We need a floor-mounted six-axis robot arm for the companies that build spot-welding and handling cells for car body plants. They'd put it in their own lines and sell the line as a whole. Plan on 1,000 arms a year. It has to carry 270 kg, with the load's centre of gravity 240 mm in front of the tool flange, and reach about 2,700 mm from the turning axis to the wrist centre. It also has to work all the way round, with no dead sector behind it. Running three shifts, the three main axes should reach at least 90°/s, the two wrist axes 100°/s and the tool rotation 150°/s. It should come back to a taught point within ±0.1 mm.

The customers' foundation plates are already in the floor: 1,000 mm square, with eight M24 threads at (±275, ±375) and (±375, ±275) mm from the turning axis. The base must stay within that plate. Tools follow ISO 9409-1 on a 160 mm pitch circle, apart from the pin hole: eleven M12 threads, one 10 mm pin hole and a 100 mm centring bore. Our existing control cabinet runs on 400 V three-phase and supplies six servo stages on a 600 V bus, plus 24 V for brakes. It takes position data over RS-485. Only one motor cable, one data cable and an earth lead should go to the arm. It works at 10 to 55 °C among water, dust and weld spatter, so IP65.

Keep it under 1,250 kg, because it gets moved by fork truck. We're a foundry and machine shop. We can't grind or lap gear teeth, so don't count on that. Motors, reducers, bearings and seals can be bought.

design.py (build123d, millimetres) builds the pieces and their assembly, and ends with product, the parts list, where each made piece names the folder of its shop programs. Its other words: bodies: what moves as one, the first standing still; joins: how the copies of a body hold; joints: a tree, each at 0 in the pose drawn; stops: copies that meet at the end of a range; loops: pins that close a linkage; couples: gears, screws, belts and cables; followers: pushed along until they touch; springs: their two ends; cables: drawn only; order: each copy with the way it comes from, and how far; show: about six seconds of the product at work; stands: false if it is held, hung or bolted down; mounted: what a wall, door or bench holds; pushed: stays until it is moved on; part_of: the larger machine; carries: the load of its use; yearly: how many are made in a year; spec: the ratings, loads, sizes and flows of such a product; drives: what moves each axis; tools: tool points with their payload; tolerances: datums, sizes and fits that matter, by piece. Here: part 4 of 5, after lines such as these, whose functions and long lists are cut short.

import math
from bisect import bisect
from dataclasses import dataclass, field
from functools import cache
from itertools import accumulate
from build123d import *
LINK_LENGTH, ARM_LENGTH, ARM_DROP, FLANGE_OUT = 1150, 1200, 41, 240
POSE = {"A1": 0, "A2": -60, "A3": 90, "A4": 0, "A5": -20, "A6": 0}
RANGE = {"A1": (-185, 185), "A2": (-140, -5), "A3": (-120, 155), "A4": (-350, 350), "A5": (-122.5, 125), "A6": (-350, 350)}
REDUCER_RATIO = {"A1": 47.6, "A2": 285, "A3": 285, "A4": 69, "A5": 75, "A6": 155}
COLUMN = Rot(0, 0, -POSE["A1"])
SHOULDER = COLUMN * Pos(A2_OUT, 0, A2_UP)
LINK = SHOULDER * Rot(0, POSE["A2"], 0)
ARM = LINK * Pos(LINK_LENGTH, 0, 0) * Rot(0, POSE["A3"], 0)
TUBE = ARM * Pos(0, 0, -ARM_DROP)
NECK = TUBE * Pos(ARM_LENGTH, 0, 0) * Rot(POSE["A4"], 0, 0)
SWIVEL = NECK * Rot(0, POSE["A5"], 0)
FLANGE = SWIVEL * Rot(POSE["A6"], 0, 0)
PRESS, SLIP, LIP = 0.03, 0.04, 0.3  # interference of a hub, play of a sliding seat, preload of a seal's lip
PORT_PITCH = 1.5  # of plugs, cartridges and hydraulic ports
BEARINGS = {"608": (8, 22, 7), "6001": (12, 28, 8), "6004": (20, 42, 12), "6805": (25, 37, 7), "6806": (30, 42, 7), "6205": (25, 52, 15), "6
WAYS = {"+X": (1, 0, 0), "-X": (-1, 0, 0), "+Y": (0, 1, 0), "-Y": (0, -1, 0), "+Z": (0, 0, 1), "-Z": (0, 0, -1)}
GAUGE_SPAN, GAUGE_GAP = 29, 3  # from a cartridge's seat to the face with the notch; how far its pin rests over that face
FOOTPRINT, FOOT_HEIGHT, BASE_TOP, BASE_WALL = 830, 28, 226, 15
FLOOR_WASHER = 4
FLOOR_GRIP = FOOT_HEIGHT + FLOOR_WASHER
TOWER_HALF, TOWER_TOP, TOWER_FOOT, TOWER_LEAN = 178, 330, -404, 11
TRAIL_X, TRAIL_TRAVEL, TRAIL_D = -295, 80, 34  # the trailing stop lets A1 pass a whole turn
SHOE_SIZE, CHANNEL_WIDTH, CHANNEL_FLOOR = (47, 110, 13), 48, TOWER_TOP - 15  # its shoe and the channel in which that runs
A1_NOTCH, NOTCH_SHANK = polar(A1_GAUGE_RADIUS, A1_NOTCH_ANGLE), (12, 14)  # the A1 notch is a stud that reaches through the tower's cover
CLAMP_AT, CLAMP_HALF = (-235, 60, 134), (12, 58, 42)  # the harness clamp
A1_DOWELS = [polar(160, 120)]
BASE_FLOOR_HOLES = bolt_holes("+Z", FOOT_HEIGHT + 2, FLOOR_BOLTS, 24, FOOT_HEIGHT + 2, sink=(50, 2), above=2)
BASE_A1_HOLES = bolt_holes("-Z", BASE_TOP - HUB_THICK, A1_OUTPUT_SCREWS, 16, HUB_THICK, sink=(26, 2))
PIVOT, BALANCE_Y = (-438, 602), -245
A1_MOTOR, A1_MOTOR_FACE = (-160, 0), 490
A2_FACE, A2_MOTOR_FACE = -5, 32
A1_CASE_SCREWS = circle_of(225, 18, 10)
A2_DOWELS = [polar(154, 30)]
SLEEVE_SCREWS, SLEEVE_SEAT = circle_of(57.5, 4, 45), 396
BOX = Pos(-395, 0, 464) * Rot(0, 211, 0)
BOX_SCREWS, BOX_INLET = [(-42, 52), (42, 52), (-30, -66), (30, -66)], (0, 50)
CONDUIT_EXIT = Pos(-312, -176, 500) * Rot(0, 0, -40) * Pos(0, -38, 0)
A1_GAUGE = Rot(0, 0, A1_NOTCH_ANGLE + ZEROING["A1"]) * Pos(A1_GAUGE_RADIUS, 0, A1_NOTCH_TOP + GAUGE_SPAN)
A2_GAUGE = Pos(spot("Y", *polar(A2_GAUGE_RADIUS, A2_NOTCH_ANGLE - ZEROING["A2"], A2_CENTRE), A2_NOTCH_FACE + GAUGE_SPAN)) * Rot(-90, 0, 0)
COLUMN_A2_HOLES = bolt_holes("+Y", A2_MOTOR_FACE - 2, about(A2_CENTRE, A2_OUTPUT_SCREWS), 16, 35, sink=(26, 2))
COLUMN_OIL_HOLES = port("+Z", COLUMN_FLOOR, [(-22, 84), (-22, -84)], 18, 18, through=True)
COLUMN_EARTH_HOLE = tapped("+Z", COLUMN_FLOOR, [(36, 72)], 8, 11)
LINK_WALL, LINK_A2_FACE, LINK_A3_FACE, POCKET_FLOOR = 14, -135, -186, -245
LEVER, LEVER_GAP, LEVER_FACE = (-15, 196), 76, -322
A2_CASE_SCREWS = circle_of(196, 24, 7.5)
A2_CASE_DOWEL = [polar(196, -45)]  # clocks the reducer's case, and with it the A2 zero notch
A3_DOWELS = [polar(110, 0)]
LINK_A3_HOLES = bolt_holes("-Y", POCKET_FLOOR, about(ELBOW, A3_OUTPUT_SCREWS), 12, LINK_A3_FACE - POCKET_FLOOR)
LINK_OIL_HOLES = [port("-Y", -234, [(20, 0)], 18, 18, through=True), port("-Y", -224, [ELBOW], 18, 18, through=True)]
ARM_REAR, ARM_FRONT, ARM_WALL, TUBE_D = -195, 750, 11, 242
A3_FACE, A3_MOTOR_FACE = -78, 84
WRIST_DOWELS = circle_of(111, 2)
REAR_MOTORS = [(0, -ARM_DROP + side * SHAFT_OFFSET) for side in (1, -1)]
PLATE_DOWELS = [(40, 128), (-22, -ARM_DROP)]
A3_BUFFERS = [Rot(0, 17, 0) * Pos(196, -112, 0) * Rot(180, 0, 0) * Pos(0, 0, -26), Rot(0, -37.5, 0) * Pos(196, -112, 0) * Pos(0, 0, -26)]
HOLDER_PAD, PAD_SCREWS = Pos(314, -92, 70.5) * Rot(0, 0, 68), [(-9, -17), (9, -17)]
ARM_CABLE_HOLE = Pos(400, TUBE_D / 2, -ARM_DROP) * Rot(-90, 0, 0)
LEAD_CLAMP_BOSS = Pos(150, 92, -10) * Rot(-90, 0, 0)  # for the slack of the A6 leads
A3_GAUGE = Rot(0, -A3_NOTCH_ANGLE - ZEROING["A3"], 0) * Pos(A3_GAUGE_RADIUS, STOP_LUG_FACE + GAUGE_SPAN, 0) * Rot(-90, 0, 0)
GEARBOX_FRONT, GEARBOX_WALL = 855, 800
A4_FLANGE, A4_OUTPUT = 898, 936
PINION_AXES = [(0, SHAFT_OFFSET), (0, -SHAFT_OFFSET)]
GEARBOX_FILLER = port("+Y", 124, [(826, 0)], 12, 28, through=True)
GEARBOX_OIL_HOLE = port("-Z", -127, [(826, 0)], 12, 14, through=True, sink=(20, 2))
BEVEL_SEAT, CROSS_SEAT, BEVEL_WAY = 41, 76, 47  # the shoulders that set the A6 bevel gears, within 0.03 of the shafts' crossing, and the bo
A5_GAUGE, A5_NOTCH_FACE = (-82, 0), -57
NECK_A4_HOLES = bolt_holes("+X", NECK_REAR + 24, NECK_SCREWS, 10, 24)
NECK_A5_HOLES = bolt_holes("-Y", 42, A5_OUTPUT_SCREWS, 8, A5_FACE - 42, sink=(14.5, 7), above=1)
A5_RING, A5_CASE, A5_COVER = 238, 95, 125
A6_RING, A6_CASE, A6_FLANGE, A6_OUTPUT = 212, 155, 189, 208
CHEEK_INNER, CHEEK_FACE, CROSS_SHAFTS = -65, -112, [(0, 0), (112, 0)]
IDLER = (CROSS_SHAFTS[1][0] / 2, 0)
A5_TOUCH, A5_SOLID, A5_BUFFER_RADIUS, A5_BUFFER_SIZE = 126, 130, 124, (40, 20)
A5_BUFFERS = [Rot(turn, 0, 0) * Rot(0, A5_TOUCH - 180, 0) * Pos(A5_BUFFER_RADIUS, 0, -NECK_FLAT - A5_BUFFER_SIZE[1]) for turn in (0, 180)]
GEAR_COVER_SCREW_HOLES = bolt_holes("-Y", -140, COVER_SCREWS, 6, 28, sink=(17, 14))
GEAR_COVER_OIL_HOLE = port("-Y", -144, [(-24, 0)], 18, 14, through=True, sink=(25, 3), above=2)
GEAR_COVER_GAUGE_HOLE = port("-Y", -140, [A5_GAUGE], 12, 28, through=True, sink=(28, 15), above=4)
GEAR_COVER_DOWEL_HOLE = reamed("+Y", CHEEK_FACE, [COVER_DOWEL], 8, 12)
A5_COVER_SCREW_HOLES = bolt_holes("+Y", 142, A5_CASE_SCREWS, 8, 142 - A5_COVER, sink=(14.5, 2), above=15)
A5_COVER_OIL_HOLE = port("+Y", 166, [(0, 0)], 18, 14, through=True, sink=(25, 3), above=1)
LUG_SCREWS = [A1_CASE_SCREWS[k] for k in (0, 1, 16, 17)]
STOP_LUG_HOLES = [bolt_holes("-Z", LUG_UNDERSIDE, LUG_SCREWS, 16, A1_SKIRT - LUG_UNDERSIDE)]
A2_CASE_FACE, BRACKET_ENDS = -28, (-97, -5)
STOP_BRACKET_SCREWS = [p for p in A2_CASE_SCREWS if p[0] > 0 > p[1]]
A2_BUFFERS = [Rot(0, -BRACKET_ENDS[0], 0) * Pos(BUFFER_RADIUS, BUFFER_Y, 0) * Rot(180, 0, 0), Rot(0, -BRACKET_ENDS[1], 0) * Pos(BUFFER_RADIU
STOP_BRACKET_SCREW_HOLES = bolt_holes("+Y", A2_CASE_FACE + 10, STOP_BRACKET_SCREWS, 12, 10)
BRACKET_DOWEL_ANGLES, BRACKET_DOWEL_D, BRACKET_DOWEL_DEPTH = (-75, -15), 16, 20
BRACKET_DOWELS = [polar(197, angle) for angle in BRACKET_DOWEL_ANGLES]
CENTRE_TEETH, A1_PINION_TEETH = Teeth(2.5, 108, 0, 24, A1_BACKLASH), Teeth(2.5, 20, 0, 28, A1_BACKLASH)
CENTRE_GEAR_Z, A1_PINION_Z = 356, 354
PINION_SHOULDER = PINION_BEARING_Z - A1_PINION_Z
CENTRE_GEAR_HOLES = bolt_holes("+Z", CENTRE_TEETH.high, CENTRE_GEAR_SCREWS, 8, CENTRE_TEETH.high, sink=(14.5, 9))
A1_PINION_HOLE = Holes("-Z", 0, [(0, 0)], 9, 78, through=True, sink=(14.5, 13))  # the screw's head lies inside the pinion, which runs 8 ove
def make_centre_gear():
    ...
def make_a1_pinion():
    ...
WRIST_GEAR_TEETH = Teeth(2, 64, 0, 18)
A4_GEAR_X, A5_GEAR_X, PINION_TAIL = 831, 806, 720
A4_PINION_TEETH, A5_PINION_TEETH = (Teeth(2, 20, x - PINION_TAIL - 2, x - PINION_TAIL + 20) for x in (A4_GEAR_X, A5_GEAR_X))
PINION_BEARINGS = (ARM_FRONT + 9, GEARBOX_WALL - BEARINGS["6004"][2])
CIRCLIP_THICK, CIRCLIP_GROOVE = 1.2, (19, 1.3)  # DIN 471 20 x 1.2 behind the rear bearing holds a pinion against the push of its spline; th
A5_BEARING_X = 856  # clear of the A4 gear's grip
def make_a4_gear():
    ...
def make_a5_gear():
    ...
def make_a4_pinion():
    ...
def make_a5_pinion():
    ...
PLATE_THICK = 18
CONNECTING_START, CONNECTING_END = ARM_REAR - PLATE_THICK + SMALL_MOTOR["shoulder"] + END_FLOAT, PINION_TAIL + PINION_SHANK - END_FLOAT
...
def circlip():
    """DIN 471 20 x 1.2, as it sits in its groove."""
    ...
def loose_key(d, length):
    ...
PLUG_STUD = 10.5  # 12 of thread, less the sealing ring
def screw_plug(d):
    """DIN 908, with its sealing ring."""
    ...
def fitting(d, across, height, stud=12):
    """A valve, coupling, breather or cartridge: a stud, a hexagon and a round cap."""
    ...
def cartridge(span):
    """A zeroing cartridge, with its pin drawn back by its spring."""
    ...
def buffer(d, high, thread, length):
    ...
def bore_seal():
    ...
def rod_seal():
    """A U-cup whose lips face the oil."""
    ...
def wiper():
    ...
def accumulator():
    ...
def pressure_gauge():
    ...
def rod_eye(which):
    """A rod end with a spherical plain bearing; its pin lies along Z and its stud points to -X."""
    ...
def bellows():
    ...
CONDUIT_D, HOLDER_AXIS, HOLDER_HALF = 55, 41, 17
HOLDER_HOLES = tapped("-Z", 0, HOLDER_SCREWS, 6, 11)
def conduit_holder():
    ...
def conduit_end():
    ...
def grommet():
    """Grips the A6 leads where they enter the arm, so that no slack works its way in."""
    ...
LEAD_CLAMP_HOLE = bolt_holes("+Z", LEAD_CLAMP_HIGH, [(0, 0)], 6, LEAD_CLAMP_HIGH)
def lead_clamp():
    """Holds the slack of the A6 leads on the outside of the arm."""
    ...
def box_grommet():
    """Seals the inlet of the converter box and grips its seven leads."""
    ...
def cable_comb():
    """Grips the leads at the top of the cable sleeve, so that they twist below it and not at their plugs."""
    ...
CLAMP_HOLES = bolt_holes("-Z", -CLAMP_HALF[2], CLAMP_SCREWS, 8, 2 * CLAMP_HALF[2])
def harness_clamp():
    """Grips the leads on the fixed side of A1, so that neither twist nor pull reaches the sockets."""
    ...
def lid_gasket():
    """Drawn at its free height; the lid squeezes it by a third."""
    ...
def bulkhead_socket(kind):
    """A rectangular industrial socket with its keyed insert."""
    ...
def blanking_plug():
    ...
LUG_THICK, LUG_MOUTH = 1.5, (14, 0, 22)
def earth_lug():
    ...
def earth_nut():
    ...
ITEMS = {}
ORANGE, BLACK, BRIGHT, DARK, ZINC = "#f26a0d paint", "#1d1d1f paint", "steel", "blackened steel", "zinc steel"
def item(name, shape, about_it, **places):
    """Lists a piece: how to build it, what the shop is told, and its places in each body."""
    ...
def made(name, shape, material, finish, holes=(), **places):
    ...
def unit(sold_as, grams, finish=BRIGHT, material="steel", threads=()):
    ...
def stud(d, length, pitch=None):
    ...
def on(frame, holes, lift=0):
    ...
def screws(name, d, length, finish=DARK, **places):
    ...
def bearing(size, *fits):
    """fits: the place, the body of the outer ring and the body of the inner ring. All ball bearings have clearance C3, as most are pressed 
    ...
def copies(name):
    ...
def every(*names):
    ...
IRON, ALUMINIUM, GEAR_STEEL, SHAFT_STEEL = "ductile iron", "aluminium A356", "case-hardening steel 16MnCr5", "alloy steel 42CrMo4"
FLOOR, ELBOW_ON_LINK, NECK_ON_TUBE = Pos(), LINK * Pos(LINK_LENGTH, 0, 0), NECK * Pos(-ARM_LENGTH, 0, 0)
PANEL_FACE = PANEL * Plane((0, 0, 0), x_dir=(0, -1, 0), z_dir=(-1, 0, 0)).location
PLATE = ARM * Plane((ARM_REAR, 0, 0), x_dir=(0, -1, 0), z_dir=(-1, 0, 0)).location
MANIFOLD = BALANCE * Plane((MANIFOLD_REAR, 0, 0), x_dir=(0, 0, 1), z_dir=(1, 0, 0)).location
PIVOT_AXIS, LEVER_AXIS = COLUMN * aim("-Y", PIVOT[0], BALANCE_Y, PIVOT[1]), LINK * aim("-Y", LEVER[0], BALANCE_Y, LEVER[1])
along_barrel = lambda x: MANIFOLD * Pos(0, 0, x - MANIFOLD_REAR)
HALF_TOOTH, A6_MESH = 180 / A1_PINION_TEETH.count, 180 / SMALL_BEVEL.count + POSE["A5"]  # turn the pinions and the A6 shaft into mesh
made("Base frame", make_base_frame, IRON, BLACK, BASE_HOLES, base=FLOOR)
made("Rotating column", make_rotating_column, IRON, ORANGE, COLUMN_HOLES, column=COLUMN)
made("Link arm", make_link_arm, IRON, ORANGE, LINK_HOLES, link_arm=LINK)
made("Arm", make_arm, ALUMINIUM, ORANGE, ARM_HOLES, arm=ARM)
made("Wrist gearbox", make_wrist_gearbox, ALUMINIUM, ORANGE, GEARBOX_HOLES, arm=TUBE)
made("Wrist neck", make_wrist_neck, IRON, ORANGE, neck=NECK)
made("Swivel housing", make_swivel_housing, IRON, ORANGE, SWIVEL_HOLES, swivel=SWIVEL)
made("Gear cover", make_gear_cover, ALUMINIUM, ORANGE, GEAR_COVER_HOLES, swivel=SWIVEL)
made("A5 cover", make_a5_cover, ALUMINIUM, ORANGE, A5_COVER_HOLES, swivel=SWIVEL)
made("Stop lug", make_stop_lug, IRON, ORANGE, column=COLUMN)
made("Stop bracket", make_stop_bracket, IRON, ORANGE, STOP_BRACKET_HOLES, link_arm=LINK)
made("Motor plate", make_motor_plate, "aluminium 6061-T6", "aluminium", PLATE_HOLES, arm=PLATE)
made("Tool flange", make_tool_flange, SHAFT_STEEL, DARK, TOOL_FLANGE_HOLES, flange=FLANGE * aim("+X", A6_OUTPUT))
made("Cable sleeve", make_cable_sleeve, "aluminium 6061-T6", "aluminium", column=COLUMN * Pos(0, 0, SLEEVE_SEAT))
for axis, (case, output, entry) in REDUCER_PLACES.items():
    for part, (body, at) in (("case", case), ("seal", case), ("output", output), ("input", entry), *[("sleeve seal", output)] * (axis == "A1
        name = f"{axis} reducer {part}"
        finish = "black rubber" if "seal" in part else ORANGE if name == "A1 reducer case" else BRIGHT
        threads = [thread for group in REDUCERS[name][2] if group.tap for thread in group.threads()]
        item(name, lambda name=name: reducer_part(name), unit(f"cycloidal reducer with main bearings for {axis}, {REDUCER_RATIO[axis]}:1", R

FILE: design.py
# motors: kind, place, body, the rotor's body and its turn, the turn of the sockets
MOTOR_PLACES = {
    "A1": ("Main", COLUMN * aim("+Z", *A1_MOTOR, A1_MOTOR_FACE, 180), "column", "A1 rotor", HALF_TOOTH, 0),
    "A2": ("Main", SHOULDER * aim("+Y", 0, A2_MOTOR_FACE, 0, 180), "column", "A2 rotor", 180, 180),
    "A3": ("Main", ARM * aim("+Y", 0, A3_MOTOR_FACE, 0, 180), "arm", "A3 rotor", 180, 180),
    "A4": ("Wrist", ARM * aim("-X", ARM_REAR - PLATE_THICK, *REAR_MOTORS[0]), "arm", "A4 rotor", -HALF_TOOTH, -90),
    "A5": ("Wrist", ARM * aim("-X", ARM_REAR - PLATE_THICK, *REAR_MOTORS[1]), "arm", "A5 rotor", -HALF_TOOTH, -90),
    "A6": ("Wrist", TUBE * aim("-X", ARM_FRONT), "arm", "A6 shaft", A6_MESH, 90),
}
MOTOR_NAMES = {"Main": "AC servo motor 185 square, 600 V bus, 7 kW, 28 Nm at 2,400 rpm, 4,500 rpm at most, 20 A, with 24 V brake of 43 Nm, resolver and thermal protector",
               "Wrist": "AC servo motor 126 square, 600 V bus, 3 kW, 10 Nm at 2,900 rpm, 4,500 rpm at most, 8 A, with splined shaft, 24 V brake of 13 Nm, resolver and thermal protector"}
MOTOR_GRAMS = {"Main": dict(housing=6500, stator=11000, rotor=6000, brake=2600, resolver=300), "Wrist": dict(housing=2600, stator=4600, rotor=2300, brake=1100, resolver=200)}
SOCKET_SIZES = {"Main": (36, 26), "Wrist": (26, 26)}
PLUG_ENDS = {}


def listed(name, shape, about_it, body, at):
    ITEMS.setdefault(name, (shape, about_it, []))[2].append((body, at))
    return f"{name}-{len(ITEMS[name][2])}"


MOTOR_COPIES, PLUG_COPIES = {}, {}
for axis, (kind, at, body, rotor_body, turn, socket_turn) in MOTOR_PLACES.items():
    sold, grams = MOTOR_NAMES[kind], MOTOR_GRAMS[kind]
    MOTOR_COPIES[axis] = [
        listed(f"{kind} motor housing", lambda kind=kind: motor_housing(kind), unit(sold, grams["housing"], "#202022 paint", "aluminium"), body, at),
        listed(f"{kind} motor rotor", lambda kind=kind: motor_rotor(kind), unit(sold, grams["rotor"], threads=MOTOR_END_HOLE.threads() if kind == "Main" else ()), rotor_body, at * Rot(0, 0, turn)),
        *[listed(f"{kind} motor {part}", lambda kind=kind, part=part: motor_ring(kind, part), unit(sold, grams[part], finish), body, at) for part, finish in (("stator", "copper"), ("brake", DARK), ("resolver", "brass"))],
    ]
    PLUG_COPIES[axis] = []
    for lead, d, socket in zip(("power", "signal"), SOCKET_SIZES[kind], socket_places(MOTORS[kind], socket_turn)):
        socket = at * socket
        thread = {"male": True, "d": d - 5, "pitch": 1, "from": [0.9 * d, 0, d / 2 + 2], "to": [0.9 * d + 10, 0, d / 2 + 2]}
        MOTOR_COPIES[axis].append(listed(f"{kind} motor {lead} socket", lambda d=d: motor_socket(d), unit(sold, 4 * d, "#202022 paint", "zinc", [thread]), body, socket))
        thread = {"male": False, "d": d - 5, "pitch": 1, "from": [0, 0, 0], "to": [0, 0, 11]}
        PLUG_COPIES[axis].append(listed(f"{kind} {lead} plug", lambda d=d: motor_plug(d), unit(f"keyed round {lead} plug, size {d}", 5 * d, "chrome", "zinc", [thread]), body, socket * plug_place(d)))
        PLUG_ENDS[axis, lead] = socket * plug_place(d) * Pos(0, 0, 2 * d)
MOTOR_SCREWS, SCREW_COPIES = {"A1": ("Main", 35), "A2": ("Main", 35), "A3": ("A3", 45), "A4": ("Wrist", 25), "A5": ("Wrist", 25), "A6": ("A6", 30)}, {}  # longer in light-alloy castings
for axis, (name, length) in MOTOR_SCREWS.items():
    kind, at, body = MOTOR_PLACES[axis][:3]
    d = MOTORS[kind]["screw"]
    SCREW_COPIES[axis] = [listed(f"{name} motor screw", lambda d=d, length=length: cap_screw(d, length), {"bought": f"ISO4762 M{d}x{length}", "finish": ZINC}, body, place) for place in on(at, motor_holes(MOTORS[kind]))]

# O-rings, squeezed by a fifth. The gear cover, the A4 reducer's case, the cable sleeve and the motor plate are laid in liquid sealant, which is not drawn
O_RINGS = {}
for name, [(bore, towards, level)] in FACE_SEALS.items():
    for copy, (body, at) in zip(every(name), ITEMS[name][2]):
        O_RINGS[copy] = listed(f"O-ring {bore}", lambda bore=bore: o_ring(bore, 3), {"bought": f"ORING {bore}x3"}, body, at * on_face(towards, level) * Pos(0, 0, 1.5 - GROOVE)), at, towards

# gears, shafts and bearings
A1_PINION_AT = COLUMN * aim("+Z", *A1_MOTOR, A1_PINION_Z, 180 + HALF_TOOTH)
A4_LINE, A5_LINE = (lambda x, c=c: TUBE * aim("+X", x, *c, HALF_TOOTH) for c in PINION_AXES)
A5_AXIS = lambda x: NECK_ON_TUBE * aim("+X", x)
A6_AXIS = lambda x: NECK_ON_TUBE * aim("+X", x, spin=-A6_MESH)
CROSS = [SWIVEL * aim("-Y", x, 0, z) for x, z in CROSS_SHAFTS]
IDLER_AT = SWIVEL * aim("-Y", IDLER[0], -CROSS_TEETH.low, IDLER[1])
made("Centre gear", make_centre_gear, GEAR_STEEL, BRIGHT, A1_input=COLUMN * Pos(0, 0, CENTRE_GEAR_Z))
made("A1 pinion", make_a1_pinion, GEAR_STEEL, BRIGHT, A1_rotor=A1_PINION_AT)
made("Shaft tube", make_shaft_tube, "structural steel S355", DARK, A4_rotor=A4_LINE(CONNECTING_START + HUB_SHOULDER), A5_rotor=A5_LINE(CONNECTING_START + HUB_SHOULDER))
made("Shaft hub", make_shaft_hub, "structural steel S355", DARK, **{body: [line(CONNECTING_START), line(CONNECTING_END) * Rot(180, 0, 0)] for body, line in (("A4_rotor", A4_LINE), ("A5_rotor", A5_LINE))})
made("A4 pinion", make_a4_pinion, GEAR_STEEL, BRIGHT, A4_rotor=A4_LINE(PINION_TAIL))
made("A5 pinion", make_a5_pinion, GEAR_STEEL, BRIGHT, A5_rotor=A5_LINE(PINION_TAIL))
made("A4 gear", make_a4_gear, GEAR_STEEL, BRIGHT, A4_input=TUBE * aim("+X", A4_GEAR_X))
made("A5 gear", make_a5_gear, GEAR_STEEL, BRIGHT, A5_shaft=A5_AXIS(A5_GEAR_X))
made("A5 shaft", make_a5_shaft, SHAFT_STEEL, BRIGHT, A5_shaft=A5_AXIS(A5_GEAR_X))
made("A6 shaft", make_a6_shaft, SHAFT_STEEL, BRIGHT, A6_shaft=A6_AXIS(A6_SHAFT_X))
made("Gear spacer", make_gear_spacer, "steel C45", BRIGHT, A5_shaft=A5_AXIS(A5_GEAR_X + WRIST_GEAR_TEETH.high))
made("Bearing spacer", make_bearing_spacer, "steel C45", BRIGHT, swivel=CROSS[1] * Pos(0, 0, BEVEL_SEAT + BEARINGS["6205"][2]))
made("Neck spacer", make_neck_spacer, "structural steel S355", BRIGHT, neck=NECK * aim("+X", SPACER_START))
made("Coupling sleeve", make_coupling_sleeve, SHAFT_STEEL, BRIGHT, A6_shaft=A6_AXIS(COUPLING_X))
made("Large bevel gear", make_large_bevel_gear, GEAR_STEEL, BRIGHT, A5_bevel=NECK * aim("-X"), A5_input=NECK * aim("+Y", spin=10))
made("Small bevel gear", make_small_bevel_gear, GEAR_STEEL, BRIGHT, A6_shaft=NECK * aim("-X", spin=A6_MESH), first_bevel=CROSS[0], second_cross_shaft=CROSS[1], A6_input=SWIVEL * aim("+X", CROSS_SHAFTS[1][0]))
made("Cross shaft", make_cross_shaft, GEAR_STEEL, BRIGHT, first_cross_shaft=CROSS[0], second_cross_shaft=CROSS[1])
made("Idler gear", make_idler_gear, GEAR_STEEL, BRIGHT, idler=IDLER_AT * Rot(0, 0, 180 / IDLER_TEETH.count))
item("Key 5x5", lambda: loose_key(16, 20), unit("parallel key DIN 6885 A 5x5x20", 4), A6_shaft=[A6_AXIS(A6_SHAFT_X + low) for _, low, _ in A6_SHAFT_KEYS],
     first_cross_shaft=CROSS[0] * Pos(0, 0, CROSS_KEY[1]), second_cross_shaft=CROSS[1] * Pos(0, 0, CROSS_KEY[1]))
for d, low, high in A5_SHAFT_KEYS:
    item(f"Key 8x5x{high - low:g}", lambda d=d, length=high - low: loose_key(d, length), unit(f"parallel key DIN 6885-3 A 8x5x{high - low:g}", 6), A5_shaft=A5_AXIS(A5_GEAR_X + low))
bearing("6004", *[(line(x), "arm", body) for line, body in ((A4_LINE, "A4 rotor"), (A5_LINE, "A5 rotor")) for x in PINION_BEARINGS])
bearing("6010", (A1_PINION_AT * Pos(0, 0, PINION_SHOULDER), "column", "A1 rotor"))
bearing("6806", (A5_AXIS(A5_BEARING_X), "A4 input", "A5 shaft"))
bearing("6209", (NECK * aim("-X", -52), "neck", "A5 bevel"))
bearing("6805", (NECK * aim("-X", -BEVEL_SEAT), "A5 bevel", "A6 shaft"))
# The first cross shaft runs in two bearings, one in the neck and one in the gear cover, so it follows the swivel housing's cheek as that gives under the payload
bearing("6205", (CROSS[0] * Pos(0, 0, BEVEL_SEAT), "neck", "first bevel"), *[(CROSS[1] * Pos(0, 0, z), "swivel", "second cross shaft") for z in (BEVEL_SEAT, CROSS_SEAT)])
bearing("608", *[(at * Pos(0, 0, -CHEEK_FACE), "swivel", body) for at, body in zip(CROSS, ("first cross shaft", "second cross shaft"))])
bearing("6001", *[(IDLER_AT * Pos(0, 0, z), "idler", "swivel") for z in IDLER_BEARINGS])
item("Idler shim", lambda: ring(12.1, 18, IDLER_RIB[1] - IDLER_RIB[0]), unit("shim ring DIN 988 12x18x2", 2), swivel=IDLER_AT * Pos(0, 0, IDLER_RIB[0]))
item("Pinion circlip", circlip, {**unit("circlip DIN 471 20x1.2", 1.3, DARK, "spring steel"), "flexible": True},
     A4_rotor=A4_LINE(PINION_BEARINGS[0] - CIRCLIP_THICK), A5_rotor=A5_LINE(PINION_BEARINGS[0] - CIRCLIP_THICK))
item("Pinion seal", lambda: shaft_seal(20, 42), unit("shaft seal 20x42x7", 14, "black rubber", "rubber FKM"), arm=[line(ARM_FRONT + 0.5) for line in (A4_LINE, A5_LINE)])
item("Cross shaft seal", lambda: shaft_seal(25, 52), unit("shaft seal 25x52x7", 22, "black rubber", "rubber FKM"), neck=CROSS[0] * Pos(0, 0, 63.5) * Rot(180, 0, 0))
item("Swivel seal", lambda: shaft_seal(25, BEVEL_WAY), unit("shaft seal 25x47x7", 18, "black rubber", "rubber FKM"), swivel=CROSS[0] * Pos(0, 0, 67))
item("Idler pin", lambda: dowel(12, 35), {"bought": "ISO2338 12x35"}, swivel=IDLER_AT * Pos(0, 0, -18))
# A pilot or a round dowel centres each flange, and one diamond pin clocks it
item("Reducer dowel", lambda: diamond_pin(12, 35, 15), unit("diamond locating pin 12x35, shank r6, head e8", 23), base=[relieved("+Z", BASE_TOP - 16, p) for p in A1_DOWELS],
     column=[SHOULDER * relieved("-Y", A2_FACE + 16, p) for p in A2_DOWELS],
     link_arm=[ELBOW_ON_LINK * relieved("+Y", LINK_A3_FACE - 19, p) for p in A3_DOWELS] + [LINK * relieved("+Y", LINK_A2_FACE - 19, p) for p in A2_CASE_DOWEL])
item("Stop bracket dowel", lambda: dowel(BRACKET_DOWEL_D, 35), unit("hardened dowel pin ISO 8734 16x35", 54), link_arm=on(LINK, A2_CASE_DOWEL_HOLES[0], -BRACKET_DOWEL_DEPTH)[0])
item("Stop bracket pin", lambda: diamond_pin(BRACKET_DOWEL_D, 35, 19), unit("hardened diamond locating pin 16x35, shank r6, head e8", 43),
     link_arm=LINK * relieved("+Y", A2_CASE_FACE - BRACKET_DOWEL_DEPTH, *BRACKET_DOWELS[::-1]))
item("Wrist dowel", lambda: dowel(8, 24), {"bought": "ISO2338 8x24"}, arm=[TUBE * aim("+X", x - 13, *WRIST_DOWELS[0]) for x in (ARM_FRONT, GEARBOX_FRONT)])
item("Plate dowel", lambda: dowel(8, 24), {"bought": "ISO2338 8x24"}, arm=ARM * aim("-X", ARM_REAR + 13, *PLATE_DOWELS[0]))
SMALL_DIAMOND_PIN = (lambda: diamond_pin(8, 24, 12), unit("diamond locating pin 8x24, shank r6, head e8", 7))
item("Diamond pin", *SMALL_DIAMOND_PIN,
     arm=[*(TUBE * relieved("+X", x - 13, *WRIST_DOWELS[::-1]) for x in (ARM_FRONT, GEARBOX_FRONT)), ARM * relieved("-X", ARM_REAR + 13, *PLATE_DOWELS[::-1])])
item("Cover dowel", lambda: dowel(8, 24), {"bought": "ISO2338 8x24"}, swivel=on(SWIVEL, GEAR_COVER_DOWEL_HOLE, -11))
item("Flange dowel", *SMALL_DIAMOND_PIN, flange=[FLANGE * relieved("-X", A6_OUTPUT + 13, p) for p in FLANGE_DOWEL])

# screws of the joints: grade 12.9, tightened to torque and set in thread-locking adhesive, as are those of the motors and the counterbalance;
# in the T6 light-alloy castings they engage 2.2 diameters or more and get the torque of grade 10.9. The adhesive also seals the threads that reach the oil, and those of the plugs
in_a1_lug = [p in LUG_SCREWS for p in A1_CASE_SCREWS]
in_a2_bracket = [p in STOP_BRACKET_SCREWS for p in A2_CASE_SCREWS]
item("Floor washer", lambda: ring(25, 44, FLOOR_WASHER), {"bought": "ISO7089 M24", "finish": ZINC}, base=BASE_FLOOR_HOLES.places())
item("Floor bolt", floor_bolt, {**unit("foundation bolt M24, grade 8.8, drawn down to the floor", 330, ZINC, threads=stud(24, FLOOR_GRIP)), "hosted": True}, base=BASE_FLOOR_HOLES.places(FLOOR_WASHER))
screws("A1 output screw", 16, 65, base=BASE_A1_HOLES.places())
screws("A1 case screw", 16, 110, column=[at for at, taken in zip(on(COLUMN, A1_CASE_HOLES), in_a1_lug) if not taken])
screws("Stop lug screw", 16, 130, column=on(COLUMN, STOP_LUG_HOLES[0]))
screws("Centre gear screw", 8, 30, A1_input=on(COLUMN * Pos(0, 0, CENTRE_GEAR_Z), CENTRE_GEAR_HOLES))

screws("Pinion screw", 8, 80, A1_rotor=on(A1_PINION_AT, A1_PINION_HOLE))
screws("Sleeve screw", 5, 16, ZINC, column=on(COLUMN * Pos(0, 0, SLEEVE_SEAT), SLEEVE_HOLES))
screws("A2 output screw", 16, 60, column=on(COLUMN, COLUMN_A2_HOLES))
screws("A2 case screw", 12, 130, link_arm=[at for at, taken in zip(on(LINK, A2_CASE_HOLES), in_a2_bracket) if not taken])
screws("Stop bracket screw", 12, 140, link_arm=on(LINK, STOP_BRACKET_SCREW_HOLES))
screws("A3 output screw", 12, 80, link_arm=on(LINK, LINK_A3_HOLES))
screws("A3 case screw", 10, 110, arm=on(ARM, A3_CASE_HOLES))
screws("Motor plate screw", 8, 22, ZINC, arm=on(PLATE, PLATE_SCREW_HOLES))
screws("Wrist screw", 10, 170, arm=on(TUBE, A4_CASE_HOLES))
screws("A4 case screw", 5, 45, arm=on(TUBE, A4_HOLDING_HOLES))
screws("Neck screw", 10, 40, neck=on(NECK, NECK_A4_HOLES))
screws("A5 output screw", 8, 25, neck=on(NECK, NECK_A5_HOLES))
screws("A5 case screw", 8, 60, swivel=on(SWIVEL, A5_COVER_SCREW_HOLES))
screws("Gear cover screw", 6, 25, ZINC, swivel=on(SWIVEL, GEAR_COVER_SCREW_HOLES))
screws("A6 case screw", 8, 45, swivel=on(SWIVEL, A6_CASE_HOLES))
screws("Flange screw", 10, 35, flange=on(FLANGE * aim("+X", A6_OUTPUT), FLANGE_SCREW_HOLES))

# plugs and buffers
item("Oil plug", lambda: screw_plug(18), unit("magnetic screw plug DIN 908 M18x1.5 with sealing ring", 28, ZINC, threads=stud(18, PLUG_STUD, PORT_PITCH)), column=on(COLUMN, COLUMN_OIL_HOLES), link_arm=[at for group in LINK_OIL_HOLES for at in on(LINK, group)],
     swivel=on(SWIVEL, GEAR_COVER_OIL_HOLE) + on(SWIVEL, A5_COVER_OIL_HOLE), cylinder=on(MANIFOLD, END_PORTS[1]))
item("Drain plug", lambda: screw_plug(12), unit("magnetic screw plug DIN 908 M12x1.5 with sealing ring", 12, ZINC, threads=stud(12, PLUG_STUD, PORT_PITCH)), arm=on(TUBE, GEARBOX_OIL_HOLE) + on(TUBE, GEARBOX_FILLER))
PORT_PLUGS = {name: [listed("Drain plug", None, None, body, place) for hole in holes for place in on(at, hole)] for name, holes in OIL_PORTS.items() for body, at in ITEMS[name][2]}
CARTRIDGE = "sealed zeroing cartridge M12x1.5 with sprung gauge pin and cap"
item("Zeroing cartridge", lambda: cartridge(GAUGE_SPAN), unit(CARTRIDGE, 35, ZINC, threads=stud(12, 12, PORT_PITCH)), column=[COLUMN * A1_GAUGE, COLUMN * A2_GAUGE],
     arm=[ARM * A3_GAUGE, *on(TUBE, CASE_GAUGES["A4 reducer case"])], swivel=on(SWIVEL, CASE_GAUGES["A6 reducer case"]))
item("Long zeroing cartridge", lambda: cartridge(A5_NOTCH_FACE - GEAR_COVER_GAUGE_HOLE.level - GEAR_COVER_GAUGE_HOLE.sink[1]), unit(f"{CARTRIDGE}, long", 45, ZINC, threads=stud(12, 12, PORT_PITCH)), swivel=on(SWIVEL, GEAR_COVER_GAUGE_HOLE))
item("Buffer", lambda: buffer(40, 26, 10, 11), unit("stop buffer 40 x 26 with M10 stud", 70, "black rubber", "rubber", stud(10, 11)), link_arm=[LINK * at for at in A2_BUFFERS], arm=[ARM * at for at in A3_BUFFERS])
item("A5 buffer", lambda: buffer(*A5_BUFFER_SIZE, 8, 10), unit("polyurethane stop buffer 40 x 20, 92 Shore A, with M8 stud", 50, "black rubber", "polyurethane rubber", stud(8, 10)), swivel=[SWIVEL * at for at in A5_BUFFERS])

# counterbalance
EYE_AT = BALANCE * aim("-Y")
ROD_EYE_AT = BALANCE * aim("-Y", BALANCE_LENGTH)
made("Cylinder eye", make_cylinder_eye, "structural steel S355", BLACK, cylinder=EYE_AT)
made("Cylinder barrel", make_cylinder_barrel, "structural steel S355", BLACK, [BLEED_HOLE], cylinder=along_barrel(BARREL_START))
made("Manifold", make_manifold, "structural steel S355", BLACK, MANIFOLD_HOLES, cylinder=MANIFOLD)
made("Gland", make_gland, "phosphor bronze", "bronze", cylinder=along_barrel(MANIFOLD_FRONT))
made("Piston", make_piston, "steel C45", BRIGHT, piston=along_barrel(PISTON_START))
made("Piston rod", make_piston_rod, "hardened shaft steel", "chrome", ROD_HOLES, piston=along_barrel(ROD_START))
made("Pivot pin", make_pivot_pin, SHAFT_STEEL, BRIGHT, [PIVOT_PIN_HOLES], column=PIVOT_AXIS * Rot(0, 0, 90))
made("Pivot cap", make_pivot_cap, "steel C45", ZINC, column=PIVOT_AXIS * Rot(0, 0, 90))
made("Pivot spacer", make_pivot_spacer, "steel C45", ZINC, column=PIVOT_AXIS)
made("Lever pin", make_lever_pin, SHAFT_STEEL, ZINC, LEVER_PIN_HOLES, link_arm=LEVER_AXIS * Pos(0, 0, BALANCE_Y - LEVER_FACE))
made("Lever spacer", make_lever_spacer, "steel C45", ZINC, link_arm=[LEVER_AXIS * Rot(turn, 0, 0) * Pos(0, 0, ROD_EYE_BALL / 2) for turn in (0, 180)])
bearing("22210", (EYE_AT * Pos(0, 0, -11.5), "cylinder", "column"))
rod_stud = [{"male": True, "d": 20, "pitch": 1.5, "from": [-ROD_EYE_REACH, 0, 0], "to": [-ROD_EYE_REACH - 26, 0, 0]}]
ROD_END = "rod end with maintenance-free spherical plain bearing GE 35, PTFE fabric, stud M20x1.5"
item("Rod eye", lambda: rod_eye("eye"), unit(ROD_END, 860, DARK, threads=rod_stud), piston=ROD_EYE_AT)
item("Rod eye ball", lambda: rod_eye("ball"), unit(ROD_END, 140), link_arm=ROD_EYE_AT)
item("Accumulator", accumulator, unit(f"diaphragm accumulator 0.75 l, {RELIEF_BAR} bar, nitrogen, M18x1.5 with sealing ring", 4800, BLACK, threads=stud(18, 12, PORT_PITCH)), cylinder=on(MANIFOLD, ACCUMULATOR_PORTS))
item("Pressure gauge", pressure_gauge, unit("pressure gauge 63, 400 bar, M12x1.5 with sealing ring", 210, "stainless steel", threads=stud(12, 12, PORT_PITCH)), cylinder=on(MANIFOLD, GAUGE_PORT))
item("Filling valve", lambda: fitting(18, 22, 36), unit(f"filling valve with reverse-buckling rupture disc {RELIEF_BAR} bar, M18x1.5 with sealing ring", 90, ZINC, threads=stud(18, 12, PORT_PITCH)), cylinder=on(MANIFOLD, END_PORTS[0]))
item("Test coupling", lambda: fitting(12, 19, 24), unit("test coupling 400 bar, M12x1.5 with sealing ring", 50, ZINC, threads=stud(12, 12, PORT_PITCH)), cylinder=on(MANIFOLD, TEST_PORT))
item("Breather", lambda: fitting(10, 24, 40, 5), unit("breather with filter, M10x1", 50, ZINC, threads=stud(10, 5, 1)), cylinder=on(along_barrel(BARREL_START), BLEED_HOLE))
item("Bellows", bellows, unit("vented rod bellows 84 / 38, 100 to 380 long, with two band clamps", 190, "black rubber", "rubber NBR"), cylinder=along_barrel(MANIFOLD_FRONT + 1))
item("Bore seal", bore_seal, unit("hydraulic piston seal 50x39x4.2 with back-up edges, 400 bar", 6, "black rubber", "polyurethane rubber"), piston=along_barrel(PISTON_START))
item("Guide ring", lambda: ring(2 * GUIDE_RING[0], BARREL_BORE - SLIP, 9.5), {**unit("piston guide band 9.5 x 1.55, scarf-cut", 7, "bronze", "PTFE"), "flexible": True}, piston=along_barrel(PISTON_START + GUIDE_RING[1] + 0.1))
item("Piston O-ring", lambda: o_ring(27.5, 3), {"bought": "ORING 27.5x3"}, piston=along_barrel(PISTON_START + sum(PISTON_O_RING[1:]) / 2))
item("Rod seal", rod_seal, unit("hydraulic rod seal 28x36x5.8, U-cup with back-up ring, 400 bar", 3, "black rubber", "polyurethane rubber"), cylinder=along_barrel(MANIFOLD_FRONT))
item("Rod wiper", wiper, unit("rod wiper 28x36x4", 2, "black rubber", "polyurethane rubber"), cylinder=along_barrel(MANIFOLD_FRONT))
item("Gland O-ring", lambda: o_ring(46.5, 3), {"bought": "ORING 46.5x3"}, cylinder=along_barrel(MANIFOLD_FRONT + sum(GLAND_O_RING[1:]) / 2))
item("Inner pivot seal", lambda: shaft_seal(60, 80), unit("shaft seal 60x80x7", 32, "black rubber", "rubber NBR"), cylinder=EYE_AT * Pos(0, 0, -30))
item("Outer pivot seal", lambda: shaft_seal(60, 90), unit("shaft seal 60x90x7", 45, "black rubber", "rubber NBR"), cylinder=EYE_AT * Pos(0, 0, 30) * Rot(180, 0, 0))
item("Piston washer", lambda: ring(17, 30, 3), {"bought": "ISO7089 M16"}, piston=along_barrel(PISTON_START - 3))
screws("Piston screw", 16, 55, piston=along_barrel(PISTON_START - 3) * Rot(180, 0, 0))
screws("Gland screw", 8, 30, cylinder=on(along_barrel(MANIFOLD_FRONT), GLAND_HOLES))
screws("Pivot screw", 10, 25, ZINC, column=on(PIVOT_AXIS * Rot(0, 0, 90), PIVOT_CAP_HOLES))
screws("Puller screw", 8, 10, ZINC, link_arm=on(LEVER_AXIS * Pos(0, 0, BALANCE_Y - LEVER_FACE), LEVER_PIN_HOLES[1]))
screws("Lever pin screw", 6, 16, ZINC, link_arm=on(LEVER_AXIS * Pos(0, 0, BALANCE_Y - LEVER_FACE), LEVER_PIN_HOLES[0]))

# panel, converter box and conduit holders
BOX_AT, BOARD_AT = COLUMN * BOX, COLUMN * BOX * Pos(*BOARD_CENTRE, BOARD_LIFT)
RISER_AT = BRACKET * Pos(*BRACKET_HOLDER, 0) * Rot(0, 180, 0)
HOLDERS = [RISER_AT * Pos(0, 0, RISER_THICK), ARM * HOLDER_PAD * aim("+Y", 0, 2 * ANGLE_THICK, ANGLE_MIDDLE)]
CONDUIT_START = COLUMN * CONDUIT_EXIT * aim("-Y")
made("Connector panel", make_connector_panel, "mild steel S235", BLACK, PANEL_HOLES, base=PANEL_FACE)
made("Tower cover", make_tower_cover, "mild steel S235", BLACK, base=Pos(0, 0, TOWER_TOP))
made("Conduit bracket", make_conduit_bracket, "mild steel S235", BLACK, column=BRACKET)
made("Holder riser", make_holder_riser, "mild steel S235", BLACK, column=RISER_AT)
made("Holder plate", make_holder_plate, "mild steel S235", ZINC, arm=ARM * HOLDER_PAD)
made("Converter box", make_converter_box, ALUMINIUM, BLACK, BOX_HOLES, column=BOX_AT)
made("Converter lid", make_converter_lid, "aluminium 5052-H32", BLACK, column=BOX_AT * Pos(0, 0, BOX_HEIGHT))
made("Converter board", make_converter_board, "FR4", "green plastic", column=BOARD_AT)
item("Motor cable socket", lambda: bulkhead_socket("power"), unit("bulkhead socket size 24 B, keyed, 690 V 40 A a pole, for motors and brakes, back potted round its leads", 440, "aluminium", "aluminium"), base=PANEL_FACE * Pos(*POWER_SOCKET, PANEL_THICK))
item("Data cable socket", lambda: bulkhead_socket("data"), unit("bulkhead socket size 3 A, keyed, for 24 V and data, back potted round its lead", 72, "aluminium", "aluminium"), base=PANEL_FACE * Pos(*DATA_SOCKET, PANEL_THICK))
item("Blanking plug", blanking_plug, unit("blanking plug 28", 4, "grey rubber", "rubber EPDM"), base=[PANEL_FACE * Pos(*p, PANEL_THICK) for p in SPARE_PORTS])
EARTH_POINTS = {"base": PANEL_FACE * Pos(*EARTH_STUD, 0) * Rot(180, 0, 0), "column": COLUMN * COLUMN_EARTH_HOLE.places()[0] * Rot(0, 0, -45)}  # left bare of paint
item("Earth lug", earth_lug, unit("angled cable lug 16 mm2, M8", 9, "tin", "copper"), **EARTH_POINTS)
screws("Earth stud", 8, 25, ZINC, base=EARTH_POINTS["base"] * Pos(0, 0, LUG_THICK))
screws("Earth screw", 8, 10, ZINC, column=EARTH_POINTS["column"] * Pos(0, 0, LUG_THICK))
item("Cable comb", cable_comb, unit("slit strain relief insert 90 for eight cables", 110, "black rubber", "rubber NBR"), column=COLUMN * Pos(0, 0, SLEEVE_SEAT + SLEEVE_SPIGOT - 3))
item("Harness clamp", harness_clamp, unit("split strain relief block with slit inserts for eight cables", 190, "black plastic", "PA6"), base=Pos(*CLAMP_AT))
screws("Clamp screw", 8, 100, ZINC, base=on(Pos(*CLAMP_AT), CLAMP_HOLES))
item("Earth nut", earth_nut, {"bought": "ISO4032 M8", "finish": ZINC}, base=PANEL_FACE * Pos(*EARTH_STUD, PANEL_THICK))
item("Conduit holder", conduit_holder, unit("conduit holder, nominal size 48, with two M6 brass inserts", 130, "black plastic", "PA6", HOLDER_HOLES.threads()), column=HOLDERS[0], arm=HOLDERS[1])
item("Holder ring", lambda: ring(61.94, 67, 6), unit("wear ring for a conduit holder, nominal size 48", 8, "aluminium", "aluminium"), arm=HOLDERS[1] * aim("-X", -HOLDER_HALF, 0, HOLDER_AXIS))
item("Conduit end", conduit_end, unit("conduit end fitting, nominal size 48", 120, "aluminium", "aluminium"), column=CONDUIT_START)
item("Conduit sleeve", lambda: ring(46.8, 57.4, 14), unit("sealing sleeve 48 x 56 for a conduit end", 14, "black rubber", "rubber NBR"), column=CONDUIT_START * Pos(0, 0, -14))

item("Lid gasket", lid_gasket, unit("foam gasket 4 x 3, closed cell", 2, "black rubber", "foam"), column=BOX_AT * Pos(0, 0, BOX_HEIGHT - GASKET_GAP))
screws("Box screw", 5, 14, ZINC, column=on(BOX_AT, BOX_SCREW_HOLES))
screws("Board screw", 3, 6, ZINC, column=on(BOARD_AT, BOARD_HOLES))
screws("Lid screw", 5, 12, ZINC, column=on(BOX_AT * Pos(0, 0, BOX_HEIGHT), LID_HOLES))
screws("Panel screw", 6, 12, ZINC, base=on(PANEL_FACE, PANEL_SCREW_HOLES))
screws("Panel side screw", 6, 12, ZINC, base=[at for holes in PANEL_SIDE_HOLES for at in on(PANEL_FACE, holes)])
for kind, holes in SOCKET_HOLES.items():
    screws(f"{kind.title()} socket screw", holes.d, SOCKET_FLANGE + PANEL_THICK, ZINC, base=on(PANEL_FACE, holes, SOCKET_FLANGE))
screws("Tower screw", 8, 18, ZINC, base=on(Pos(0, 0, TOWER_TOP), TOWER_COVER_HOLES))
screws("Bracket screw", 10, 20, ZINC, column=on(BRACKET, BRACKET_SCREW_HOLES))
screws("Riser screw", 6, 25, ZINC, column=on(BRACKET, BRACKET_HOLDER_HOLES))
screws("Holder screw", 6, 14, ZINC, arm=on(ARM * HOLDER_PAD, ANGLE_LEG_HOLES) + on(ARM * HOLDER_PAD, ANGLE_FOOT_HOLES))
item("Grommet", grommet, unit("slit grommet 36 for two cables", 20, "black rubber", "rubber NBR"), arm=ARM * ARM_CABLE_HOLE)
item("Lead clamp", lead_clamp, unit("split twin clamp for cables of 11 and 6.5, for one M6 screw", 16, "black plastic", "PA6"), arm=ARM * LEAD_CLAMP_BOSS)
screws("Lead clamp screw", 6, 30, ZINC, arm=on(ARM * LEAD_CLAMP_BOSS, LEAD_CLAMP_HOLE))
item("Box grommet", box_grommet, unit("slit grommet 36 for seven cables", 14, "black rubber", "rubber NBR"), column=BOX_AT * Pos(*BOX_INLET, 0))
made("Notch stud", make_notch_stud, SHAFT_STEEL, DARK, base=Pos(*A1_NOTCH, TOWER_TOP))
SHOE_AT = Pos(TRAIL_X, 0, CHANNEL_FLOOR)
made("Stop shoe", make_stop_shoe, "acetal (POM)", "black plastic", trailing_stop=SHOE_AT)
made("Trailing stop", make_trailing_stop, SHAFT_STEEL, DARK, trailing_stop=SHOE_AT * Pos(0, 0, SHOE_SEATS[0].level))
item("Stop sleeve", lambda: ring(TRAIL_D - 1, TRAIL_SLEEVE[0], TRAIL_SLEEVE[2] - TRAIL_SLEEVE[1]), unit("polyurethane buffer sleeve 50 x 33 x 44, 95 Shore A", 58, "black rubber", "polyurethane rubber"), trailing_stop=Pos(TRAIL_X, 0, TRAIL_SLEEVE[1]))

if __name__ == "__main__":
    assembly = Compound(children=[
        *copies("Base frame"),  # Base frame
        *copies("Rotating column"),  # Rotating column
        *copies("Link arm"),  # Link arm
        *copies("Arm"),  # Arm
        *copies("Wrist gearbox"),  # Wrist gearbox
        *copies("Wrist neck"),  # Wrist neck
        *copies("Swivel housing"),  # Swivel housing
        *copies("Gear cover"),  # Gear cover
        *copies("A5 cover"),  # A5 cover
        *copies("Stop lug"),  # Stop lug
        *copies("Stop bracket"),  # Stop bracket
        *copies("Motor plate"),  # Motor plate
        *copies("Tool flange"),  # Tool flange
        *copies("Cable sleeve"),  # Cable sleeve
        *copies("A1 reducer case"),  # A1 reducer case
        *copies("A1 reducer seal"),  # A1 reducer seal
        *copies("A1 reducer output"),  # A1 reducer output
        *copies("A1 reducer input"),  # A1 reducer input
        *copies("A1 reducer sleeve seal"),  # A1 reducer sleeve seal
        *copies("A2 reducer case"),  # A2 reducer case
        *copies("A2 reducer seal"),  # A2 reducer seal
        *copies("A2 reducer output"),  # A2 reducer output
        *copies("A2 reducer input"),  # A2 reducer input
        *copies("A3 reducer case"),  # A3 reducer case
        *copies("A3 reducer seal"),  # A3 reducer seal
        *copies("A3 reducer output"),  # A3 reducer output
        *copies("A3 reducer input"),  # A3 reducer input
        *copies("A3 reducer input seal"),  # A3 reducer input seal
        *copies("A4 reducer case"),  # A4 reducer case
        *copies("A4 reducer seal"),  # A4 reducer seal
        *copies("A4 reducer output"),  # A4 reducer output
        *copies("A4 reducer input"),  # A4 reducer input
        *copies("A5 reducer case"),  # A5 reducer case
        *copies("A5 reducer seal"),  # A5 reducer seal
        *copies("A5 reducer output"),  # A5 reducer output
        *copies("A5 reducer input"),  # A5 reducer input
        *copies("A6 reducer case"),  # A6 reducer case
        *copies("A6 reducer seal"),  # A6 reducer seal
        *copies("A6 reducer output"),  # A6 reducer output
        *copies("A6 reducer input"),  # A6 reducer input
        *copies("Main motor housing"),  # Main motor housing
        *copies("Main motor rotor"),  # Main motor rotor
        *copies("Main motor stator"),  # Main motor stator
        *copies("Main motor brake"),  # Main motor brake
        *copies("Main motor resolver"),  # Main motor resolver
        *copies("Main motor power socket"),  # Main motor power socket
        *copies("Main power plug"),  # Main power plug
        *copies("Main motor signal socket"),  # Main motor signal socket
        *copies("Main signal plug"),  # Main signal plug
        *copies("Wrist motor housing"),  # Wrist motor housing
        *copies("Wrist motor rotor"),  # Wrist motor rotor
        *copies("Wrist motor stator"),  # Wrist motor stator
        *copies("Wrist motor brake"),  # Wrist motor brake
        *copies("Wrist motor resolver"),  # Wrist motor resolver
        *copies("Wrist motor power socket"),  # Wrist motor power socket
        *copies("Wrist power plug"),  # Wrist power plug
        *copies("Wrist motor signal socket"),  # Wrist motor signal socket
        *copies("Wrist signal plug"),  # Wrist signal plug
        *copies("Main motor screw"),  # Main motor screw
        *copies("A3 motor screw"),  # A3 motor screw
        *copies("Wrist motor screw"),  # Wrist motor screw
        *copies("A6 motor screw"),  # A6 motor screw
        *copies("O-ring 410"),  # O-ring 410
        *copies("O-ring 360"),  # O-ring 360
        *copies("O-ring 278"),  # O-ring 278
        *copies("O-ring 175"),  # O-ring 175
        *copies("O-ring 125"),  # O-ring 125
        *copies("O-ring 195"),  # O-ring 195
        *copies("O-ring 110"),  # O-ring 110
        *copies("O-ring 140"),  # O-ring 140
        *copies("O-ring 105"),  # O-ring 105
        *copies("Centre gear"),  # Centre gear
        *copies("A1 pinion"),  # A1 pinion
        *copies("Shaft tube"),  # Shaft tube
        *copies("Shaft hub"),  # Shaft hub
        *copies("A4 pinion"),  # A4 pinion
        *copies("A5 pinion"),  # A5 pinion
        *copies("A4 gear"),  # A4 gear
        *copies("A5 gear"),  # A5 gear
        *copies("A5 shaft"),  # A5 shaft
        *copies("A6 shaft"),  # A6 shaft
        *copies("Gear spacer"),  # Gear spacer
        *copies("Bearing spacer"),  # Bearing spacer
        *copies("Neck spacer"),  # Neck spacer
        *copies("Coupling sleeve"),  # Coupling sleeve
        *copies("Large bevel gear"),  # Large bevel gear
        *copies("Small bevel gear"),  # Small bevel gear
        *copies("Cross shaft"),  # Cross shaft
        *copies("Idler gear"),  # Idler gear
        *copies("Key 5x5"),  # Key 5x5
        *copies("Key 8x5x16"),  # Key 8x5x16
        *copies("Key 8x5x25"),  # Key 8x5x25
        *copies("Bearing 6004 outer ring"),  # Bearing 6004 outer ring
        *copies("Bearing 6004 inner ring"),  # Bearing 6004 inner ring
        *copies("Bearing 6010 outer ring"),  # Bearing 6010 outer ring
        *copies("Bearing 6010 inner ring"),  # Bearing 6010 inner ring
        *copies("Bearing 6806 outer ring"),  # Bearing 6806 outer ring
        *copies("Bearing 6806 inner ring"),  # Bearing 6806 inner ring
        *copies("Bearing 6209 outer ring"),  # Bearing 6209 outer ring
        *copies("Bearing 6209 inner ring"),  # Bearing 6209 inner ring
        *copies("Bearing 6805 outer ring"),  # Bearing 6805 outer ring
        *copies("Bearing 6805 inner ring"),  # Bearing 6805 inner ring
        *copies("Bearing 6205 outer ring"),  # Bearing 6205 outer ring
        *copies("Bearing 6205 inner ring"),  # Bearing 6205 inner ring
        *copies("Bearing 608 outer ring"),  # Bearing 608 outer ring
        *copies("Bearing 608 inner ring"),  # Bearing 608 inner ring
        *copies("Bearing 6001 outer ring"),  # Bearing 6001 outer ring
        *copies("Bearing 6001 inner ring"),  # Bearing 6001 inner ring
        *copies("Idler shim"),  # Idler shim
        *copies("Pinion circlip"),  # Pinion circlip
        *copies("Pinion seal"),  # Pinion seal
        *copies("Cross shaft seal"),  # Cross shaft seal
        *copies("Swivel seal"),  # Swivel seal
        *copies("Idler pin"),  # Idler pin
        *copies("Reducer dowel"),  # Reducer dowel
        *copies("Stop bracket dowel"),  # Stop bracket dowel
        *copies("Stop bracket pin"),  # Stop bracket pin
        *copies("Wrist dowel"),  # Wrist dowel
        *copies("Plate dowel"),  # Plate dowel
        *copies("Diamond pin"),  # Diamond pin
        *copies("Cover dowel"),  # Cover dowel
        *copies("Flange dowel"),  # Flange dowel
        *copies("Floor washer"),  # Floor washer
        *copies("Floor bolt"),  # Floor bolt
        *copies("A1 output screw"),  # A1 output screw
        *copies("A1 case screw"),  # A1 case screw
        *copies("Stop lug screw"),  # Stop lug screw
        *copies("Centre gear screw"),  # Centre gear screw
        *copies("Pinion screw"),  # Pinion screw
        *copies("Sleeve screw"),  # Sleeve screw
        *copies("A2 output screw"),  # A2 output screw
        *copies("A2 case screw"),  # A2 case screw
        *copies("Stop bracket screw"),  # Stop bracket screw
        *copies("A3 output screw"),  # A3 output screw
        *copies("A3 case screw"),  # A3 case screw
        *copies("Motor plate screw"),  # Motor plate screw
        *copies("Wrist screw"),  # Wrist screw
        *copies("A4 case screw"),  # A4 case screw
        *copies("Neck screw"),  # Neck screw
        *copies("A5 output screw"),  # A5 output screw
        *copies("A5 case screw"),  # A5 case screw
        *copies("Gear cover screw"),  # Gear cover screw
        *copies("A6 case screw"),  # A6 case screw
        *copies("Flange screw"),  # Flange screw
        *copies("Oil plug"),  # Oil plug
        *copies("Drain plug"),  # Drain plug
        *copies("Zeroing cartridge"),  # Zeroing cartridge
        *copies("Long zeroing cartridge"),  # Long zeroing cartridge
        *copies("Buffer"),  # Buffer
        *copies("A5 buffer"),  # A5 buffer
        *copies("Cylinder eye"),  # Cylinder eye
        *copies("Cylinder barrel"),  # Cylinder barrel
        *copies("Manifold"),  # Manifold
        *copies("Gland"),  # Gland
        *copies("Piston"),  # Piston
        *copies("Piston rod"),  # Piston rod
        *copies("Pivot pin"),  # Pivot pin
        *copies("Pivot cap"),  # Pivot cap
        *copies("Pivot spacer"),  # Pivot spacer
        *copies("Lever pin"),  # Lever pin
        *copies("Lever spacer"),  # Lever spacer
        *copies("Bearing 22210 outer ring"),  # Bearing 22210 outer ring
        *copies("Bearing 22210 inner ring"),  # Bearing 22210 inner ring
        *copies("Rod eye"),  # Rod eye
        *copies("Rod eye ball"),  # Rod eye ball
        *copies("Accumulator"),  # Accumulator
        *copies("Pressure gauge"),  # Pressure gauge
        *copies("Filling valve"),  # Filling valve
        *copies("Test coupling"),  # Test coupling
        *copies("Breather"),  # Breather
        *copies("Bellows"),  # Bellows
        *copies("Bore seal"),  # Bore seal
        *copies("Guide ring"),  # Guide ring
        *copies("Piston O-ring"),  # Piston O-ring
        *copies("Rod seal"),  # Rod seal
        *copies("Rod wiper"),  # Rod wiper
        *copies("Gland O-ring"),  # Gland O-ring
        *copies("Inner pivot seal"),  # Inner pivot seal
        *copies("Outer pivot seal"),  # Outer pivot seal
        *copies("Piston washer"),  # Piston washer
        *copies("Piston screw"),  # Piston screw
        *copies("Gland screw"),  # Gland screw
        *copies("Pivot screw"),  # Pivot screw
        *copies("Puller screw"),  # Puller screw
        *copies("Lever pin screw"),  # Lever pin screw
        *copies("Connector panel"),  # Connector panel
        *copies("Tower cover"),  # Tower cover
        *copies("Conduit bracket"),  # Conduit bracket
        *copies("Holder riser"),  # Holder riser
        *copies("Holder plate"),  # Holder plate
        *copies("Converter box"),  # Converter box
        *copies("Converter lid"),  # Converter lid
        *copies("Converter board"),  # Converter board
        *copies("Motor cable socket"),  # Motor cable socket
        *copies("Data cable socket"),  # Data cable socket
        *copies("Blanking plug"),  # Blanking plug
        *copies("Earth lug"),  # Earth lug
        *copies("Earth stud"),  # Earth stud
        *copies("Earth screw"),  # Earth screw
        *copies("Cable comb"),  # Cable comb
        *copies("Harness clamp"),  # Harness clamp
        *copies("Clamp screw"),  # Clamp screw
        *copies("Earth nut"),  # Earth nut
        *copies("Conduit holder"),  # Conduit holder
        *copies("Holder ring"),  # Holder ring
        *copies("Conduit end"),  # Conduit end
        *copies("Conduit sleeve"),  # Conduit sleeve
        *copies("Lid gasket"),  # Lid gasket
        *copies("Box screw"),  # Box screw
        *copies("Board screw"),  # Board screw
        *copies("Lid screw"),  # Lid screw
        *copies("Panel screw"),  # Panel screw
        *copies("Panel side screw"),  # Panel side screw
        *copies("Power socket screw"),  # Power socket screw
        *copies("Data socket screw"),  # Data socket screw
        *copies("Tower screw"),  # Tower screw
        *copies("Bracket screw"),  # Bracket screw
        *copies("Riser screw"),  # Riser screw
        *copies("Holder screw"),  # Holder screw
        *copies("Grommet"),  # Grommet
        *copies("Lead clamp"),  # Lead clamp
        *copies("Lead clamp screw"),  # Lead clamp screw
        *copies("Box grommet"),  # Box grommet
        *copies("Notch stud"),  # Notch stud
        *copies("Stop shoe"),  # Stop shoe
        *copies("Trailing stop"),  # Trailing stop
        *copies("Stop sleeve"),  # Stop sleeve
    ])


def point(frame, *p):
    return [round(v, 3) for v in (frame * Pos(*p)).position]


def way(frame, towards):
    towards = WAYS[towards] if isinstance(towards, str) else towards
    return [round(v, 6) for v in ((frame * Pos(*towards)).position - frame.position).normalized()]


def hinge(name, carrier, body, frame, axis, at=(0, 0, 0)):
    joint = {"name": name, "type": "hinge", "on": carrier, "moves": body, "at": point(frame, *at), "axis": way(frame, axis)}
    if name in RANGE:
        joint |= {"range": [end - POSE[name] for end in RANGE[name]], "after": {axis: 0 for axis in POSE if axis != name}}
    return joint


BODIES = {"base": []}

for name, (_, _, places) in ITEMS.items():
    for copy, (body, _) in zip(every(name), places):
        BODIES.setdefault(body, []).append(copy)

JOINTS = [
    hinge("A1", "base", "column", COLUMN, "-Z"), hinge("A2", "column", "link arm", LINK, "+Y"), hinge("A3", "link arm", "arm", ARM, "+Y"),
    hinge("A4", "arm", "neck", NECK, "+X"), hinge("A5", "neck", "swivel", SWIVEL, "+Y"), hinge("A6", "swivel", "flange", FLANGE, "+X", (FLANGE_OUT, 0, 0)),
    hinge("A1 input", "column", "A1 input", COLUMN, "+Z", (0, 0, CENTRE_GEAR_Z)), hinge("A1 rotor", "column", "A1 rotor", COLUMN, "+Z", (*A1_MOTOR, A1_MOTOR_FACE)),
    hinge("A2 rotor", "column", "A2 rotor", SHOULDER, "+Y"), hinge("A3 rotor", "arm", "A3 rotor", ARM, "+Y"),
    hinge("A4 input", "arm", "A4 input", TUBE, "+X", (A4_FLANGE, 0, 0)),
    hinge("A4 rotor", "arm", "A4 rotor", TUBE, "+X", (GEARBOX_WALL, *PINION_AXES[0])), hinge("A5 rotor", "arm", "A5 rotor", TUBE, "+X", (GEARBOX_WALL, *PINION_AXES[1])),
    hinge("A5 shaft", "arm", "A5 shaft", TUBE, "+X", (A4_GEAR_X, 0, 0)), hinge("A5 bevel", "neck", "A5 bevel", NECK, "+X", (-60, 0, 0)), hinge("A5 input", "neck", "A5 input", NECK, "+Y", (0, A5_CASE, 0)),
    hinge("A6 shaft", "neck", "A6 shaft", NECK, "+X", (-45, 0, 0)), hinge("A6 input", "swivel", "A6 input", SWIVEL, "+X", (A6_FLANGE, 0, 0)),
    hinge("first cross shaft", "swivel", "first cross shaft", CROSS[0], "-Z", (0, 0, 84)), hinge("second cross shaft", "swivel", "second cross shaft", CROSS[1], "-Z", (0, 0, 84)),
    hinge("idler", "swivel", "idler", IDLER_AT, "-Z"), hinge("first bevel", "neck", "first bevel", CROSS[0], "-Z", (0, 0, 48)),
    {"name": "trailing stop", "type": "slide", "on": "base", "moves": "trailing stop", "at": [TRAIL_X, 0, TOWER_TOP], "axis": [0, 1, 0], "range": [-TRAIL_TRAVEL, TRAIL_TRAVEL]},  # dragged by the stop lug toward each end of A1
    hinge("cylinder", "column", "cylinder", BALANCE, "+Y"),
    {"name": "piston", "type": "slide", "on": "cylinder", "moves": "piston", "at": point(BALANCE, MANIFOLD_FRONT, 0, 0), "axis": way(BALANCE, "+X")},
]


def reduced(follower, axis, moving="output"):
    return {"follows": follower, "drive": axis, "ratio": REDUCER_RATIO[axis], "between": [f"{axis} reducer input-1", f"{axis} reducer {moving}-1"], "unit": True}


def meshed(follower, driver, ratio, *between):
    return {"follows": follower, "drive": driver, "ratio": ratio, "between": list(between)}


A1_STAGE, WRIST_STAGE = CENTRE_TEETH.count / A1_PINION_TEETH.count, WRIST_GEAR_TEETH.count / A4_PINION_TEETH.count
